**Kick-off: three-jaw gear puller, 100 mm class**

Garage and motor-repair mechanics need a hand tool that draws bearings, gears and pulleys straight off their shafts. Those they have now either bend on a tight bearing or are too heavy for the van kit. We want a three-jaw gear puller with a central screw, worked by one person with an ordinary spanner.

What it must do:

- Grip parts from 50 to 90 mm across. Their backs are often oily.
- Reach a back face 80 mm below the tool's body, with at least one shorter setting for shallow parts and no loose extras.
- Push on shafts with 60° centre holes, DIN 332 form A, sizes 2.5 and 3.15.
- Give 60 mm of working travel, and bring the part's back level with the shaft's end.
- Pull 16 kN on three jaws. Where there is no room for three, it must work on two opposed jaws and pull 10 kN.
- Need no more than 200 N of hand force on a 200 mm spanner at 16 kN.
- Hold its load when the spanner is lifted off, so that the mechanic can heat or tap the part.
- Let a jaw stay where the hand puts it while the other two are being set.
- Weigh no more than 0.85 kg.

It lives in vans and workshops: damp, oil, grit and the odd drop on concrete. Mechanics will overload it and forget to grease it. Bending is a nuisance; a jaw that snaps is not acceptable.

We plan 30,000 a year. The tool should sell at about €40, which leaves about €12 for the works cost, packed. Tooling is paid for separately, and should earn its keep within two years.

Processes and suppliers are open. Please come back with a layout, the load cases you assumed, and a plain list of what is met, missed or still to be tested.

**Design reasoning**

**How much pull, and on how many jaws**

The brief asks for 16 kN on three jaws and 10 kN on two. The spanner doesn't know how many jaws are fitted, so I design the structure for 17.8 kN on either. That is 5.9 kN on each of three jaws and 8.9 kN on each of two. The two-jaw case sizes everything from the yoke outward.

**Getting round a wide pulley**

The simplest layout pins each jaw straight to the yoke. To hold a jaw on both sides, each lug must then be a fork, and for the same reach each jaw must be some 30 mm longer. With €12 to spend, I would rather make up that length in plain strip than in forged steel.

I hang each jaw on a pair of short links instead. The yoke's pivots can stay 22 mm from the axis. With links of 37.5 mm leaning out 37.5°, the jaw's pivot lies at 22 + 37.5 sin 37.5° = 45 mm, which is enough for a 93 mm part up to about 40 mm thick.

Two pivots in a row would flop, but the pull settles them. The jaw's upper end comes to rest on the outer end of its lug and pushes it inward. That contact is nearly square to the axis, so the links carry almost all the axial pull: 1 / cos 37.5° = 1.26 times the toe's load. I allow 1.4 for tilt at the contact, or 12.5 kN per pair of links on two jaws. On large parts this also draws the toes inward, so the grip tightens with the pull. On small parts it pushes them outward, and only friction holds them.

For two-jaw work I add a fourth lug opposite one of the three. It costs a little steel in the same forging, where a second yoke would be a loose extra.

**The screw and the hand on the spanner**

Torque is F × (pitch / 2π + 1.155 μ × 6.35 + 2 μ × 2.5), with the thread's mean radius of 6.35 mm and a rubbing radius of about 2.5 mm in the larger centre hole. For M14 × 2 at 16 kN and a greased friction of 0.15, that is 34.7 N m, or 173 N on the spanner. M16 × 2 needs about 8% more. M14 × 1.5 saves only some 2%, and needs 40 turns for 60 mm where the coarse thread needs 30. I keep M14 × 2. Its lead angle is 2.9°, against a friction angle above 5° even with good paste, so the load stays on.

Below the flange the screw is 112 mm long. With the flange on the hub, the point stands 112 − 15.5 = 96.5 mm below the yoke, 6 to 8 mm past the toes. A 3.15 centre hole swallows 3.6 mm of that. The neck under the flange is 11.6 mm, so it enters the thread's core and the flange really is the stop. The 10 mm nose carries 17,800 / 78.5 = 227 MPa.

The screw is 42CrMo4, headed from wire with its thread rolled; only neck, nose and point are turned. From 24 mm bar, nearly three quarters would become chips. The drive is a 13 mm hexagon, 18 mm tall.

**Yoke**

On a 68 mm part the rim neither helps nor hinders, and the load acts at most 34 mm from the axis, 21 mm outside the hub. A lug root 15.5 mm tall, tapering from 8 mm thick at mid-height to 6.6 mm at top and bottom, then sees 8,900 × 21 / 280 = 670 MPa. An ordinary ductile iron casting would be cheaper and would bend. So the yoke is drop forged in 42CrMo4 and hardened to about 42 HRC. It parts at half height with 5° of draft each way. Pads on the lugs are milled to 9 mm over both faces, so the links lie flat despite the draft. The hub is 15.5 mm tall. Its 15 mm countersinks leave 12.3 mm of full thread, or 14.5 mm with the part-depth turns.

**Jaws**

Just above the long hook, the toe's load and the rim's push bend the shank with a lever of about 27 mm. The section is 17 × 7.5 mm with a shallow panel sunk in each side: 8,900 × 27 / 340 = 710 MPa, plus 90 MPa of direct tension. The panels take out about a fifth of the section and only about a twentieth of its stiffness, which serves the mass limit.

The hooks thicken to 10.5 mm. The step up to them is a 35° ramp with R6 at its foot, because the shank is bent most there. The long toe's face is milled at 24° to the jaw's cross axis: a jaw leans out about 23° on a 93 mm part, so the face then lies nearly flat behind it. The same cutter leaves R3 in the throat.

Each jaw has a long hook, a short blunt one at the other end, and two holes 17.5 mm apart. That gives the shorter settings without loose parts. At 90,000 a year I forge them flat in 42CrMo4, harden, zinc plate and bake. Steel this hard can crack from plating hydrogen, and a snapped jaw is the one failure the brief rules out.

**Links and pivots**

Here the €12 decides. Forged clevis arms would look stout, but a flat strip does the job: (15 − 7) × 2.5 = 20 mm² across the hole, and 6,230 / 20 = 310 MPa. The links are C45, pierced and blanked in one stroke, then hardened. One link and one bolt serve all six places of each.

The bolts need more care. Taken as a loose pin, each is bent by 6,230 × 3.5 = 21,800 N mm. A plain 6.7 mm shank sees 740 MPa, against about 940 for class 10.9. A 6 mm shank would see 1,030, and an ordinary M6 threaded to the head about 2,000. So the bolt is specially headed, with an M6 end for a bought ISO 4032 nut of class 10. The shank is 13.4 mm long in a 14 mm stack, so the nut can nip the links and hold a jaw by friction.

**Putting it together**

Lay a link on each side of a lug and push a bolt through, from the side away from the spare lug. Set a jaw between the free ends, long hook inward, push its bolt through and start both nuts. Repeat on the two lugs 120° to either side, then tighten until the jaws move by hand but don't flop. Grease the screw and run it in from above.

**Check against the brief**

- **Parts 50 to 90 mm:** the top end is met for parts up to about 40 mm thick, as the jaws open to 93 mm. Thicker ones meet the leaning shanks. At the bottom I estimate 33 mm with a dry back and 48 mm with an oily one, only 2 mm clear of the need. Both are to be tested. Pivots and lug ends 3.5 mm further out would take a 100 mm part, but with an oily back nothing under 48 + 7 = 55 mm.
- **Reach 80 mm:** met. On a 93 mm part it is 30 + 67 − 8 = 89 mm. The lower holes give about 69 mm.
- **Centre holes:** the 60° point with its 2.5 mm flat fits both. At 16 kN the smaller hole's cone, 5.3 mm across at its mouth, sees 16,000 / 17.2 = 930 MPa, so a soft shaft will be bruised there: to be tested, and open until the buyer says whether such shafts may have a lower pull in that hole.
- **Travel 60 mm:** met, about 70 mm with full thread engagement. Over the last 6 mm the neck enters the hub, and engagement falls to about 8 mm.
- **Part level with the shaft's end:** met. The point passes the toes by at least 6 mm. The larger centre hole takes 3.6 mm of that and the play of the two pivots 0.6 mm, which leaves 1.8 mm. With a nose 2 mm shorter, nothing would be left on a 50 mm part.
- **16 kN on three jaws:** met with a greased screw, but not shown with a dry one, whose friction I can only guess. At a friction of 0.15, my limit of 39 N m gives 18 kN in the larger centre hole and 19.5 kN in the smaller. Dry, at a friction of 0.17, 16 kN needs 38.6 N m; a limit of 35 N m would stop at 14.5 kN. With good paste, at a friction of 0.10, 39 N m can mean 27 kN, or 9 kN on each jaw. That is about what each of two jaws is sized for, but the pull test must cover it.
- **10 kN on two jaws:** met greased. I limit torque to 25 N m there, which gives 11.5 kN greased and 10.4 kN dry. The dry figure is too close to count: at a friction of 0.18 it drops to 9.8 kN. The spare lug has another 60° to either side, so its bolt goes in only at a tilt of about 4°, with a flat of its head toward the next lug: to be checked by a trial fit. The 7 mm drill for its hole passes the corners of those two lugs by only 0.2 mm, less than a forging varies, so they may have to be milled back first: to be tried on the first forgings.
- **Hand force 200 N:** met greased, at 173 N. Dry it is 193 N, but a friction of 0.18 instead of 0.17 would make it 203 N, past the torque limit too: to be tested. If the dry friction proves higher than 0.17, the screw needs a lasting dry lubricant, which isn't in the model yet.
- **Load held without the spanner:** met at rest, by the thread's low lead angle. While the part is tapped or heated: to be tested. How hot the jaws may get before they soften has still to be worked out.
- **Jaws stay put:** met when set. At 1.5 N m a nut nips with about 1,200 N, and friction holds 2 × 0.15 × 1,200 × 5 = 1,800 N mm, where a leg's weight asks for less than 250. The nuts are plain and must be reset as the faces wear.
- **Mass 0.85 kg:** met. I aim for 680 g within a tenth, and the pieces add up to about 730 g.
- **Cost €12, and tooling paid back in two years:** not costed. Blanked links, one jaw for every setting, one bolt for all pivots and bought nuts serve it, but only quotes for pieces, packing and tooling can settle it.
- **Damp, drops, and no snapping under abuse:** damp is missed so far, the rest is to be tested. Zinc looks after itself; the blackened yoke and screw resist rust only while oiled, which the brief says we can't count on. Both need a finish that protects them dry.

The thinnest reserve is overload on two jaws. At 8.9 kN each I estimate local peaks near 1,200 MPa in the jaw, against a yield of about 1,250, and no more than 1,080 in the yoke against about 1,190. A pull test must confirm both. Someone who puts the 39 N m meant for three jaws on two, with a well-greased screw, loads each with up to 27 / 2 = 13.5 kN and will bend them. The overload test must go that far, to show that nothing snaps. An ordinary spanner shows no torque, so both limits must also be marked on the tool as hand force on a 200 mm spanner, 195 N for three jaws and 125 N for two; the model has no such marking yet. The two fasteners next to the spare lug also take only a flat spanner, not a socket.

Two tests above all hold up the release. The first is the grip on an oily 50 mm part, as a jaw that slips off one under load can hurt someone. The second is the pull test, which the 39 N m limit must pass.

design.py (build123d, millimetres) builds the pieces and their assembly, and ends with product, the parts list, where each made piece names the folder of its shop programs. Its other words: bodies: what moves as one, the first standing still; joints: a tree, each at 0 in the pose drawn; after: joints that move first; stops: copies that meet at the end of a range; order: each copy with the way it comes from, and how far; show: about six seconds of the product at work; stands: false if it is held, hung or bolted down; comes_out: pulls right out; yearly: how many are made in a year; spec: the ratings, loads, sizes and flows of such a product.

FILE: design.py
"""Three-jaw gear puller, 100 mm size, with reversible jaws on link plates."""
from math import radians, sqrt, tan

from build123d import *


# Forcing screw: z = 0 under the flange
THREAD_D, PITCH = 14, 2  # ISO metric M14 x 2, 6H/6g
NECK_D = 11.6  # a thread relief, 1 mm under the rolling blank: it enters the yoke's core, so that the flange is the stop
NECK_L, THREAD_END, SCREW_L = 5, 89, 112
NECK_R = 1  # radius under the flange
NOSE_D, TIP_D, POINT_ANGLE = 10, 2.5, 60  # the point enters a DIN 332 centre hole
POINT_L = (NOSE_D - TIP_D) / 2 / tan(radians(POINT_ANGLE / 2))
LEAD_IN = (THREAD_D - NOSE_D) / 2
FLANGE_D, FLANGE_T, FLANGE_R = 24, 1.5, 0.5
DRIVE_AF, DRIVE_H = 13, 18  # ISO 272 hexagon for a 13 mm spanner
DRIVE_CORNER = DRIVE_AF / sqrt(3)
FOOT_D, FOOT_H = 18, 0.8  # the blend at the hexagon's foot is a round cone, on which the flats stand
HEX_CHAMFER = 30

# Yoke: z = 0 on the forging seam
YOKE_H, HUB_D, YOKE_DRAFT = 15.5, 26, 5
LUG_T, LUG_L, LUG_END_R, LUG_ROOT_R = 8, 30, 4, 2
LEG_ANGLES = (180, 300, 60)
LUG_ANGLES = (*LEG_ANGLES, 120)  # the fourth lug takes one of two opposed jaws
PIVOT_R, PAD_D = 22, 13
MOUTH_D = 15  # countersinks of the tapped bore
EDGE_R = 0.8  # forged edges of yoke and jaws

# Links and pivots
HOLE_D = 7
LINK_GAP = 9  # across the yoke's pads and the jaw's bosses
LINK_L, LINK_W, LINK_T, LINK_EDGE_R = 37.5, 15, 2.5, 0.4
BOLT_D, BOLT_PITCH, BOLT_L, BOLT_HEAD_H, BOLT_AF = 6, 1, 20, 4, 10  # M6 with an ISO 4014 head, class 10.9
NUT_H, NUT_MOUTH_D = 5.2, 6.7  # ISO 4032
# The bolt's plain shank carries both links, and ends inside the second, so that the nut can nip them
PIN_D, PIN_L, PIN_R = HOLE_D - 0.3, LINK_GAP + 2 * LINK_T - 0.6, 0.2
RELIEF_D, RELIEF_L = 4.6, 1  # between shank and thread, under the thread's root

# Jaw: origin in the upper hole, x outward, y up, z = 0 on the forging seam; corners are (x, y, radius)
SHANK_W, SHANK_T, HOOK_T, JAW_DRAFT, STEP_DRAFT = 17, 7.5, 10.5, 5, 30
BACK, BELLY, SOLE, FRONT, HEEL_R = SHANK_W / 2, -SHANK_W / 2, -73.5, -31.5, 10.5
LONG_HOOK = [(FRONT, -57.5, 3), (-20.5, -62.5, 4), (BELLY, -42.5, 55)]  # toe, throat, shank
SHORT_HOOK = [(22.5, 29.5, 3), (13, 33, 4), (BACK, 23, 25)]
JAW_OUTLINE = [(BACK, -43, 70), (-13, SOLE, 14), (FRONT, SOLE, HEEL_R), *LONG_HOOK,
               (BELLY, 21.5, 40), (7.5, 50.5, 9), (27, 37, 2), *SHORT_HOOK]
# Circles within which the jaw is HOOK_T thick; the short hook's begins high enough to miss the links by over 1 mm
HOOK_CHEEKS = [(-22, -74, 18.5), (15.5, 44, 16.5)]
RAMP_ANGLE, RAMP_FOOT_R, RAMP_TOP_R = 35, 6, 1  # the step up to each hook is blended, as the shank is bent most there
PANEL_W, PANEL_DEPTH = 9, 1.5
PANEL_OUTLINE = [(PANEL_W / 2, -33, 55), (-4.5, -55, 2.5), (-10, -52.5, 2.5), (-PANEL_W / 2, -35, 55),
                 (-PANEL_W / 2, 14, 20), (-1, 25, 3), (PANEL_W / 2, 24, 3)]
HOLE_PITCH, BOSS_D = 17.5, 13
JAW_HOLES = [(0, 0), (0, -HOLE_PITCH)]
TOE_STOCK, THROAT_GAP, TOE_CUT_L, BLEND_L = 1.5, 0.1, 15, 4  # the toes are milled flat, clear of the shank; their noses stay blunt
THROAT_R = 3  # a full radius where the pull turns into the shank

LINK_SPLAY, JAW_LEAN, FLANGE_GAP, DRIVE_TURN = 24.25, 3.3, 10, 20
# Each limit shifts with the other joints (on a 93 mm wheel a jaw rocks to 12.8 before it meets its lug)
SWING_RANGE, ROCK_RANGE, OPEN_SWING = (0, 97.25), (-96, 10.25), 80
# Under load a jaw's free end bears on its lug. On parts of 68 mm and more the pull draws the toes inward;
# below that friction holds them, so the least part is 33 mm across, or 48 mm if its back is oily
GRIP_SWING = 13.25  # toes behind a 93 mm wheel
RATED_PULL = 17800  # N, on two jaws or three
RATED_TORQUE = 39  # N m at most on three jaws (19.5 to 27 kN at a friction of 0.15 to 0.10), and 25 N m on two

YELLOW_ZINC = "#9c8550 zinc steel"
STANDING = (Align.CENTER, Align.CENTER, Align.MIN)


def rounded_outline(corners):
    """A face with a radius of its own at each corner."""
    with BuildSketch() as outline:
        Polygon(*[corner[:2] for corner in reversed(corners)], align=None)
        for x, y, radius in corners:
            fillet(outline.vertices().sort_by_distance((x, y))[0], radius)
    return outline.sketch


def hexagon(across_flats, height, chamfer_foot=True):
    """A spanner hexagon standing on z = 0, with chamfered corners."""
    flat, past_corner = across_flats / 2, across_flats * 0.6
    drop = (past_corner - flat) * tan(radians(HEX_CHAMFER))
    with BuildPart() as prism:
        with BuildSketch():
            RegularPolygon(flat, 6, major_radius=False)
        extrude(amount=height)
        with BuildSketch(Plane.XZ):
            Polygon((0, 0), (flat, 0), (past_corner, drop if chamfer_foot else 0), (past_corner, height - drop),
                    (flat, height), (0, height), align=None)
        revolve(axis=Axis.Z, mode=Mode.INTERSECT)
    return prism.part


def toe_cut(hook):
    """Centre line of the cut: in along a toe's bearing face to the throat, then up the shank to blend out."""
    toe, throat, shank = (Vector(corner[:2]) for corner in hook)
    along, up = (toe - throat).normalized(), (shank - throat).normalized()
    turn = throat + (along * (THROAT_R + THROAT_GAP) + up * (THROAT_R - TOE_STOCK)) / along.cross(up).length
    return turn + along * TOE_CUT_L, turn, turn + up * BLEND_L


def jaw_half():
    """The jaw from the seam up: a shank that sweeps up to two thick hooks, with draft and a rounded edge."""
    rise = (HOOK_T - SHANK_T) / 2
    with BuildPart() as outline:
        extrude(rounded_outline(JAW_OUTLINE), HOOK_T)
        draft(outline.faces().sort_by(Axis.Z)[1:-1], Plane.XY, JAW_DRAFT)
    with BuildPart() as half:
        Box(-2 * SOLE, -3 * SOLE, SHANK_T / 2, align=STANDING)
        for x, y, radius in HOOK_CHEEKS:
            with Locations((x, y, SHANK_T / 2)):
                Cone(radius + rise / tan(radians(RAMP_ANGLE)), radius, rise, align=STANDING)
        for level, radius in ((0, RAMP_FOOT_R), (-1, RAMP_TOP_R)):
            fillet(half.edges().filter_by(GeomType.CIRCLE).group_by(Axis.Z)[level], radius)
        add(outline, mode=Mode.INTERSECT)
        fillet(half.edges(Select.NEW), EDGE_R)
    return half.part


def make_jaw_forging():
    """Thick hooks, a shank with a sunk panel on each side, and two bosses."""
    slope, boss_h = tan(radians(STEP_DRAFT)), (LINK_GAP - SHANK_T) / 2 + PANEL_DEPTH
    with BuildPart() as panel:
        extrude(Pos(Z=SHANK_T / 2) * rounded_outline(PANEL_OUTLINE), -PANEL_DEPTH)
        draft(panel.faces().sort_by(Axis.Z)[1:-1], Plane.XY.offset(SHANK_T / 2), -STEP_DRAFT)
    with BuildPart() as forging:
        add(jaw_half())
        add(panel, mode=Mode.SUBTRACT)
        with Locations(Pos(Z=LINK_GAP / 2 - boss_h)), Locations(*JAW_HOLES):
            Cone(BOSS_D / 2 + slope * boss_h, BOSS_D / 2, boss_h, align=STANDING)
        mirror(about=Plane.XY)
    return forging.part


def make_jaw():
    with BuildPart() as jaw:
        add(make_jaw_forging())
        with BuildSketch():
            for entry, turn, leave in map(toe_cut, (LONG_HOOK, SHORT_HOOK)):
                for end in (entry, leave):
                    SlotCenterPoint((turn + end) / 2, end, 2 * THROAT_R)
        extrude(amount=HOOK_T, both=True, mode=Mode.SUBTRACT)
        with Locations(*JAW_HOLES):
            Hole(HOLE_D / 2)
    return jaw.part


def lug_plane(angle):
    """Origin in a lug's hole, x outward, y up, z toward the bolt's head."""
    return Plane(Rot(Z=angle) * Pos(X=PIVOT_R) * Rot(X=90))


def make_yoke_body():
    """Hub and four lugs, with draft both ways from the seam."""
    top = YOKE_H / 2
    with BuildPart() as body:
        with BuildSketch() as plan:
            Circle(HUB_D / 2)
            for angle in LUG_ANGLES:
                Rectangle(LUG_L + LUG_END_R, LUG_T, rotation=angle, align=(Align.MIN, Align.CENTER))
            fillet(plan.vertices().filter_by(lambda v: Vector(v).length < PIVOT_R), LUG_ROOT_R)
        extrude(amount=top, taper=YOKE_DRAFT)
        with BuildSketch(Plane.XZ) as side:
            Polygon((0, 0), (LUG_L, 0), (LUG_L - top * tan(radians(YOKE_DRAFT)), top), (0, top), align=None)
            fillet(side.vertices().group_by(Axis.Y)[-1].sort_by(Axis.X)[-1], LUG_END_R)
        revolve(axis=Axis.Z, mode=Mode.INTERSECT)
        fillet(body.faces().sort_by(Axis.Z)[-1].edges().filter_by(lambda e: e.center().length < PIVOT_R), EDGE_R)
        mirror(about=Plane.XY)
    return body.part


def make_yoke():
    with BuildPart() as yoke:
        add(make_yoke_body())
        with Locations(*map(lug_plane, LUG_ANGLES)):
            Cylinder(PAD_D / 2, LINK_GAP)
            Cylinder(HOLE_D / 2, LINK_GAP, mode=Mode.SUBTRACT)
        with Locations(Pos(Z=YOKE_H / 2), Rot(X=180) * Pos(Z=YOKE_H / 2)):
            CounterSinkHole(THREAD_D / 2, MOUTH_D / 2, counter_sink_angle=90)  # tapped right through
    return yoke.part


def make_forcing_screw():
    run_out = (THREAD_D - NECK_D) / 2
    with BuildPart() as screw:
        with BuildSketch(Plane.XZ) as section:
            Polygon((0, -SCREW_L), (TIP_D / 2, -SCREW_L), (NOSE_D / 2, POINT_L - SCREW_L), (NOSE_D / 2, -THREAD_END - LEAD_IN),
                    (THREAD_D / 2, -THREAD_END), (THREAD_D / 2, -NECK_L - run_out), (NECK_D / 2, -NECK_L), (NECK_D / 2, 0),
                    (FLANGE_D / 2, 0), (FLANGE_D / 2, FLANGE_T), (0, FLANGE_T), align=None)
            fillet(section.vertices().sort_by_distance((NECK_D / 2, 0))[0], NECK_R)
            fillet(section.vertices().group_by(Axis.X)[-1], FLANGE_R)
        revolve(axis=Axis.Z)
        with Locations((0, 0, FLANGE_T)):
            Cone(FOOT_D / 2, DRIVE_CORNER + 0.1, FOOT_H, align=STANDING)
            add(hexagon(DRIVE_AF, DRIVE_H, chamfer_foot=False))
    return screw.part


def make_link():
    with BuildPart() as link:
        with BuildSketch():
            SlotCenterToCenter(LINK_L, LINK_W, rotation=90)
        extrude(amount=LINK_T)
        fillet(link.edges().filter_by(Plane.XY), LINK_EDGE_R)
        with GridLocations(0, LINK_L, 1, 2):
            Hole(HOLE_D / 2)
    return link.part


def make_bolt():
    with BuildPart() as bolt:
        with BuildSketch(Plane.XZ) as section:
            Polygon((0, -BOLT_L), (BOLT_D / 2, -BOLT_L), (BOLT_D / 2, -PIN_L - RELIEF_L), (RELIEF_D / 2, -PIN_L - RELIEF_L),
                    (RELIEF_D / 2, -PIN_L), (PIN_D / 2, -PIN_L), (PIN_D / 2, 0), (0, 0), align=None)
            chamfer(section.vertices().sort_by_distance((BOLT_D / 2, -BOLT_L))[0], BOLT_D / 10)
        revolve(axis=Axis.Z)
        add(hexagon(BOLT_AF, BOLT_HEAD_H, chamfer_foot=False))
        fillet(bolt.edges().filter_by(GeomType.CIRCLE).filter_by_position(Axis.Z, 0, 0), PIN_R)
    return bolt.part


def make_nut():
    with BuildPart() as nut:
        add(hexagon(BOLT_AF, NUT_H))
        with Locations(Pos(Z=NUT_H), Rot(X=180)):
            CounterSinkHole(BOLT_D / 2, NUT_MOUTH_D / 2, counter_sink_angle=120)
    return nut.part


# The heels of the closed jaws lie on z = 0
JAW_ON_LINK = Pos(Y=-LINK_L) * Rot(Z=-LINK_SPLAY - JAW_LEAN)
YOKE_Z = -(Rot(Z=LINK_SPLAY) * JAW_ON_LINK * rounded_outline(JAW_OUTLINE)).bounding_box().min.Y
FLANGE_Z = YOKE_Z + YOKE_H / 2 + FLANGE_GAP
LINK_FACE = LINK_GAP / 2 + LINK_T
YOKE_PIVOTS = [Pos(Z=YOKE_Z) * lug_plane(angle).location for angle in LEG_ANGLES]
LINK_PLACES = [pivot * Rot(Z=LINK_SPLAY) for pivot in YOKE_PIVOTS]
JAW_PIVOTS = [place * JAW_ON_LINK for place in LINK_PLACES]
# The first lug's bolt is turned round, so that it too goes in from the side away from the spare lug
BOLT_PIVOTS = [YOKE_PIVOTS[0] * Rot(Y=180), *YOKE_PIVOTS[1:], *JAW_PIVOTS]

if __name__ == "__main__":
    jaw, link, bolt, nut = make_jaw(), make_link(), make_bolt(), make_nut()
    assembly = Compound(children=[
        Pos(Z=YOKE_Z) * make_yoke(),  # Yoke-1
        Pos(Z=FLANGE_Z) * Rot(Z=DRIVE_TURN) * make_forcing_screw(),  # Forcing screw-1
        *[pivot * jaw for pivot in JAW_PIVOTS],  # Jaw
        *[place * Pos(0, -LINK_L / 2, z) * link for z in (LINK_GAP / 2, -LINK_FACE) for place in LINK_PLACES],  # Link
        *[pivot * Pos(Z=LINK_FACE) * bolt for pivot in BOLT_PIVOTS],  # Bolt
        *[pivot * Pos(Z=-LINK_FACE - NUT_H) * nut for pivot in BOLT_PIVOTS],  # Nut
    ])


def screw_angle(travel):
    """Degrees of the screw for so many millimetres backward."""
    return travel / PITCH * 360


def legs(swing, rock):
    """All three legs set alike."""
    return {f"{joint} {n}": angle for n in (1, 2, 3) for joint, angle in (("swing", swing), ("rock", rock))}


bodies = {"yoke": ["Yoke-1"], "screw": ["Forcing screw-1"]}
stops = [{"joint": "screw", "at": screw_angle(-FLANGE_GAP), "between": ["Forcing screw-1", "Yoke-1"]}]
hinges, leg_order, toe_loads = [], [], []
for n, (upper, lower) in enumerate(zip(YOKE_PIVOTS, JAW_PIVOTS), 1):
    across, outward = Plane(upper).z_dir, Plane(upper).x_dir
    bodies[f"links {n}"] = [f"{piece}-{k}" for piece in ("Link", "Bolt", "Nut") for k in (n, n + 3)]
    bodies[f"jaw {n}"] = [f"Jaw-{n}"]
    # The nuts, at about 1.5 N m, draw the links against pads and bosses, so that a jaw stays where the hand sets it.
    # They are plain, to be undone when a jaw is reversed; bolts, nuts and both links swing as one
    hinges += [{"name": f"swing {n}", "type": "hinge", "on": "yoke", "moves": f"links {n}", "at": upper.position, "axis": across,
                "range": SWING_RANGE, "holds_by": [f"Link-{n}", "Yoke-1"]},
               {"name": f"rock {n}", "type": "hinge", "on": f"links {n}", "moves": f"jaw {n}", "at": lower.position, "axis": across,
                "range": ROCK_RANGE, "after": {f"swing {n}": OPEN_SWING}, "holds_by": [f"Link-{n}", f"Jaw-{n}"]}]
    stops += [{"joint": f"swing {n}", "at": SWING_RANGE[0], "between": [f"Jaw-{n}", f"Jaw-{n % 3 + 1}"]},
              {"joint": f"swing {n}", "at": SWING_RANGE[1], "between": [f"Jaw-{n}", "Forcing screw-1"]},
              {"joint": f"rock {n}", "at": ROCK_RANGE[0], "between": [f"Jaw-{n}", "Forcing screw-1"]},
              {"joint": f"rock {n}", "at": ROCK_RANGE[1], "between": [f"Jaw-{n}", "Yoke-1"]}]
    entry = Plane(BOLT_PIVOTS[n - 1]).z_dir  # links and nuts travel less beside the spare lug
    leg_order += [{"put": [copy], "from": way, "travel": travel} for copy, way, travel in (
        (f"Link-{n}", across, LINK_W / 2), (f"Link-{n + 3}", -across, LINK_W / 2), (f"Bolt-{n}", entry, BOLT_L), (f"Jaw-{n}", outward, LINK_L),
        (f"Bolt-{n + 3}", across, BOLT_L), (f"Nut-{n}", -entry, BOLT_L - PIN_L), (f"Nut-{n + 3}", -across, BOLT_AF))]
    toe = Vector(LONG_HOOK[0][:2]) + Vector(1, -1.5) * TOE_STOCK
    toe_loads += [{"on": f"Jaw-{n}", "newtons": round(RATED_PULL / 3), "way": [0, 0, -1], "at": (lower * Pos(toe)).position}]

product = {
    "name": "Three-jaw gear puller, 100 mm",
    "yearly": 30000,
    "pieces": {
        "Yoke": {"folder": "yoke", "material": "alloy steel 42CrMo4", "finish": "blackened steel",
                 "threads": [{"male": False, "d": THREAD_D, "pitch": PITCH, "from": [0, 0, YOKE_H / 2], "to": [0, 0, -YOKE_H / 2]}]},
        "Forcing screw": {"folder": "forcing_screw", "material": "alloy steel 42CrMo4", "finish": "blackened steel",
                          "threads": [{"male": True, "d": THREAD_D, "pitch": PITCH, "from": [0, 0, -NECK_L], "to": [0, 0, -THREAD_END]}]},
        "Jaw": {"folder": "jaw", "material": "alloy steel 42CrMo4", "finish": YELLOW_ZINC},
        "Link": {"folder": "link", "material": "steel C45", "finish": YELLOW_ZINC},
        "Bolt": {"folder": "bolt", "material": "bolt steel 23MnB4", "finish": "zinc steel",
                 "threads": [{"male": True, "d": BOLT_D, "pitch": BOLT_PITCH, "from": [0, 0, -PIN_L - RELIEF_L], "to": [0, 0, -BOLT_L]}]},
        "Nut": {"bought": f"ISO4032 M{BOLT_D}x{BOLT_PITCH} class 10", "finish": "zinc steel"},
    },
    "stands": False,  # held in the hand, then hung on the work
    "bodies": bodies,
    # Backward the screw comes right out. Forward its flange seats on the hub, with the point 6 mm past the toes
    "joints": [*hinges, {"name": "screw", "type": "screw", "on": "yoke", "moves": "screw", "at": [0, 0, YOKE_Z], "axis": [0, 0, 1],
                         "pitch": PITCH, "range": [screw_angle(-FLANGE_GAP), screw_angle(THREAD_END - FLANGE_GAP)],
                         "after": legs(GRIP_SWING, 0), "comes_out": True}],
    "stops": stops,
    "order": [{"put": ["Yoke-1"]}, *leg_order, {"put": ["Forcing screw-1"], "from": [0, 0, 1], "travel": SCREW_L}],
    "show": [{"move": {**legs(55, -15), "screw": screw_angle(30)}, "seconds": 1.5},
             {"move": legs(GRIP_SWING, ROCK_RANGE[1]), "seconds": 1},
             {"move": {"screw": screw_angle(-FLANGE_GAP)}, "seconds": 2.5, "steady": True},
             {"move": {**legs(0, 0), "screw": 0}, "seconds": 1}],
    "spec": {"grams": 680,
             "loads": [{"joint": "screw", "newton_metres": RATED_TORQUE}, *toe_loads,
                       {"on": "Forcing screw-1", "newtons": RATED_PULL, "way": [0, 0, 1], "at": [0, 0, FLANGE_Z - SCREW_L]}]},
}
